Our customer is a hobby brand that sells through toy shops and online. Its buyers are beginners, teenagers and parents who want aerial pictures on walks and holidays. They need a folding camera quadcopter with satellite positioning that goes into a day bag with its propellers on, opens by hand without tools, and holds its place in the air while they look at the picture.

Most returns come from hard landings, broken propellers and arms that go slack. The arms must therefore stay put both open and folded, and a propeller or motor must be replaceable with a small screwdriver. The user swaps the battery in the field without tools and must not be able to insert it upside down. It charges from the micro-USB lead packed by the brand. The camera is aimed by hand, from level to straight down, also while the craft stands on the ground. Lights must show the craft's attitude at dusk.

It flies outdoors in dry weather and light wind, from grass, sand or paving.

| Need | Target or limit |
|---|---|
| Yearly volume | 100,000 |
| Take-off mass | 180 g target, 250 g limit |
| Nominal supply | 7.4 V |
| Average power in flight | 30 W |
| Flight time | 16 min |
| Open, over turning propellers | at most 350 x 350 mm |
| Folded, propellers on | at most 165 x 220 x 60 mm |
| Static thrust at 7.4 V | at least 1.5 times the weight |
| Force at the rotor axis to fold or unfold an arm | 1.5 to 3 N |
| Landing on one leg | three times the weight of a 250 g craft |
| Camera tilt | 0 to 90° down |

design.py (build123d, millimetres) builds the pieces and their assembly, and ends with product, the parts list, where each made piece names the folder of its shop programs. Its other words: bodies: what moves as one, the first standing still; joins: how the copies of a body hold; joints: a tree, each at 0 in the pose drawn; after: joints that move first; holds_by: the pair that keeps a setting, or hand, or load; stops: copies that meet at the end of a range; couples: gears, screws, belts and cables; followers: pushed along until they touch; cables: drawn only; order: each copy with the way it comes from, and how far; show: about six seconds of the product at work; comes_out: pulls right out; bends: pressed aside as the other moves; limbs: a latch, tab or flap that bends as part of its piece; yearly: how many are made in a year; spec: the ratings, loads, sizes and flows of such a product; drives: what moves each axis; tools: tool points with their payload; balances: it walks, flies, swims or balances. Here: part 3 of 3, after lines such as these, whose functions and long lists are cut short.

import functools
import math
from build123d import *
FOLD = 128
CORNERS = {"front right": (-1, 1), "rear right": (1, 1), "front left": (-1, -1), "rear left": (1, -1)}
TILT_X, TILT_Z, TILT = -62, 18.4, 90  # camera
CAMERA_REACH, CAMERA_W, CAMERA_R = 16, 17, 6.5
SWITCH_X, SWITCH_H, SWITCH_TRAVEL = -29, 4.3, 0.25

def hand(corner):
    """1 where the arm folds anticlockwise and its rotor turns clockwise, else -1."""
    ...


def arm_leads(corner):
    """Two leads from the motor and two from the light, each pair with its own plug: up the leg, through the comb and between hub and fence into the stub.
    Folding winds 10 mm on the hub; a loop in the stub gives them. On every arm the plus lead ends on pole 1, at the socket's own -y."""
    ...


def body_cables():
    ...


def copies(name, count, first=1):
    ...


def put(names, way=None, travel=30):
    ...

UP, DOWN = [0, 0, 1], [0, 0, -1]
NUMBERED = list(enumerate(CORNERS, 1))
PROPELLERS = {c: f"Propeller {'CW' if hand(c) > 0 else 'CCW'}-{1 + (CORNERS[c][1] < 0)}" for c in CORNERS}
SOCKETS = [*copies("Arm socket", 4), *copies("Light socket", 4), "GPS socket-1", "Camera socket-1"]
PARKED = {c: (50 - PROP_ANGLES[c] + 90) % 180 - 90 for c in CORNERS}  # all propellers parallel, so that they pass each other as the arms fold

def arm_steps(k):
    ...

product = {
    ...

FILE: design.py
    "tools": [{"on": "Camera module-1", "at": [TILT_X - CAMERA_REACH, 0, TILT_Z], "payload_kg": 0}],
    # Rails
    #   VBAT 7.4 V, 3 A in hover, 5.6 A at full thrust, 8.4 A while all rotors speed up: cells, protection board, battery plug (15 A) soldered to the main board as J1
    #   VMOT 7.4 V, 8 A: VBAT through the master switch Q9, which is off unless the processor holds it on
    #   VSW 7.4 V, 0.4 A: VBAT through the power latch Q5, which the button closes and the processor holds
    #   3V3 3.3 V, 0.1 A: regulator U5, from VSW
    # Loads and sensors
    #   Motors: VMOT and switches Q1 to Q4 (35 A) with flyback diodes, sockets J2 to J5, two 0.8 mm leads an arm
    #     Each has a 10 milliohm shunt, read at its pads by an amplifier (U6 to U9, 0.5 V an ampere) on an analogue input: the controller holds it to 2 A, and disarms when a rotor stays at that for 0.3 s
    #   Lights, 15 mA each: VMOT, switches Q7 (front) and Q8 (rear) and the resettable fuse F1, sockets J9 to J12, two 0.6 mm leads an arm
    #   GPS and compass: 3V3, USART1 and I2C, socket J6, flat six-core cable
    #   WiFi board and flow camera: VSW and USART2, socket J7, four-core cable; the camera hangs on it by a cable through the left trunnion
    #   Inertial sensor, barometer and 2.4 GHz receiver are on the main board; the receiver has a wire aerial, the WiFi board a coaxial one
    # Stop: the button pulls the processor's reset pin, so pull-down resistors open Q9 and Q1 to Q4 whatever the firmware does, and the latch drops as it is let go.
    # The handset disarms, and the watchdog resets likewise. There are no brakes or encoders.
    # The protection board cuts the pack off above 12 A. The two aerials end free.
    "cables": [lead for c in CORNERS for lead in arm_leads(c)] + body_cables(),
    "order": [
        *(step for k, _ in NUMBERED for step in arm_steps(k)),
        {"group": "board", "steps": [
            put("Main board-1"), put([*SOCKETS, "Shield can-1"], UP, 10), put(["Switch body-1", "Switch plunger-1"], UP, 10), put("Battery plug-1", DOWN, 10),
            put("Barometer foam-1", UP, 10), put("Barometer cap-1", UP, 10)]},
        {"group": "top", "steps": [put("Top shell-1"), put("Centre panel-1", UP, 15), put("Power button-1", DOWN)]},
        {"group": "camera", "steps": [
            put("Camera half-1"), put("Camera module-1", UP, 15), put("Camera half-2", UP, 15), put("Friction ring-1", [0, 1, 0], 8), put("Friction ring-2", [0, -1, 0], 8)]},
        {"group": "camera unit", "steps": [put("Camera mount-1"), put("WiFi board-1", UP), put(copies("WiFi screw", 2), UP), put("@camera", UP, 20)]},
        {"group": "guard", "steps": [put("Protection board-1"), put("Cell pad-1", [1, 0, 0], 5)]},
        {"group": "cells", "steps": [put("Cell-1"), put("Cell-2", UP, 10), put("@guard", [-1, 0, 0], 10)]},
        {"group": "battery", "steps": [put("Battery tray-1"), put(copies("Foam tape", 2, 2), UP, 15), put("@cells", UP, 20), put("Battery lid-1", UP, 15)]},
        put("Lower shell-1"), put(copies("Detent", 4), UP, 12),
        *(put(f"@arm {k}", UP, 40) for k, _ in NUMBERED),
        put("Deck-1", UP), put(copies("Hinge screw", 4), UP, 12), put(copies("Stub screw", 4), DOWN, 15),
        put("Foam tape-1", UP, 10), put("GPS module-1", UP, 10), put("@board", UP, 25), put(copies("Board screw", 4), UP, 12),
        *(put([f"Arm plug-{k}", f"Light plug-{k}"], [CORNERS[c][0], 0, 0], 6) for k, c in NUMBERED), put("GPS plug-1", [0, 1, 0], 4), put("Camera plug-1", [0, -1, 0], 4),
        put("@top", UP), put(copies("Body screw", 6), DOWN),
        put("@camera unit", DOWN), put(copies("Mount screw", 2), DOWN, 20),
        put(list(PROPELLERS.values()), UP, 15), put(copies("Propeller screw", 4), UP, 12),
        put("@battery", [1, 0, 0], 90),
    ],
    "show": [
        {"move": {f"{c} rotor": PARKED[c] for c in CORNERS}, "seconds": 0.4},
        {"move": {**{f"{c} fold": FOLD for c in CORNERS}, **{f"{c} rotor": PARKED[c] - hand(c) * FOLD for c in CORNERS}}, "seconds": 1.3},
        {"move": {**{f"{c} fold": 0 for c in CORNERS}, **{f"{c} rotor": PARKED[c] for c in CORNERS}}, "seconds": 1.3},
        {"move": {"camera tilt": 60, "button": SWITCH_TRAVEL}, "seconds": 0.6},
        {"move": {"button": 0}, "light": True, "seconds": 0.3},
        {"move": {f"{c} rotor": -hand(c) * 1800 for c in CORNERS}, "seconds": 2.5, "steady": True},
        {"move": {"camera tilt": 0}, "seconds": 0.5},
    ],
    "spec": {"grams": 180, "volts": 7.4, "watts": 30, "run_hours": 0.27},
}
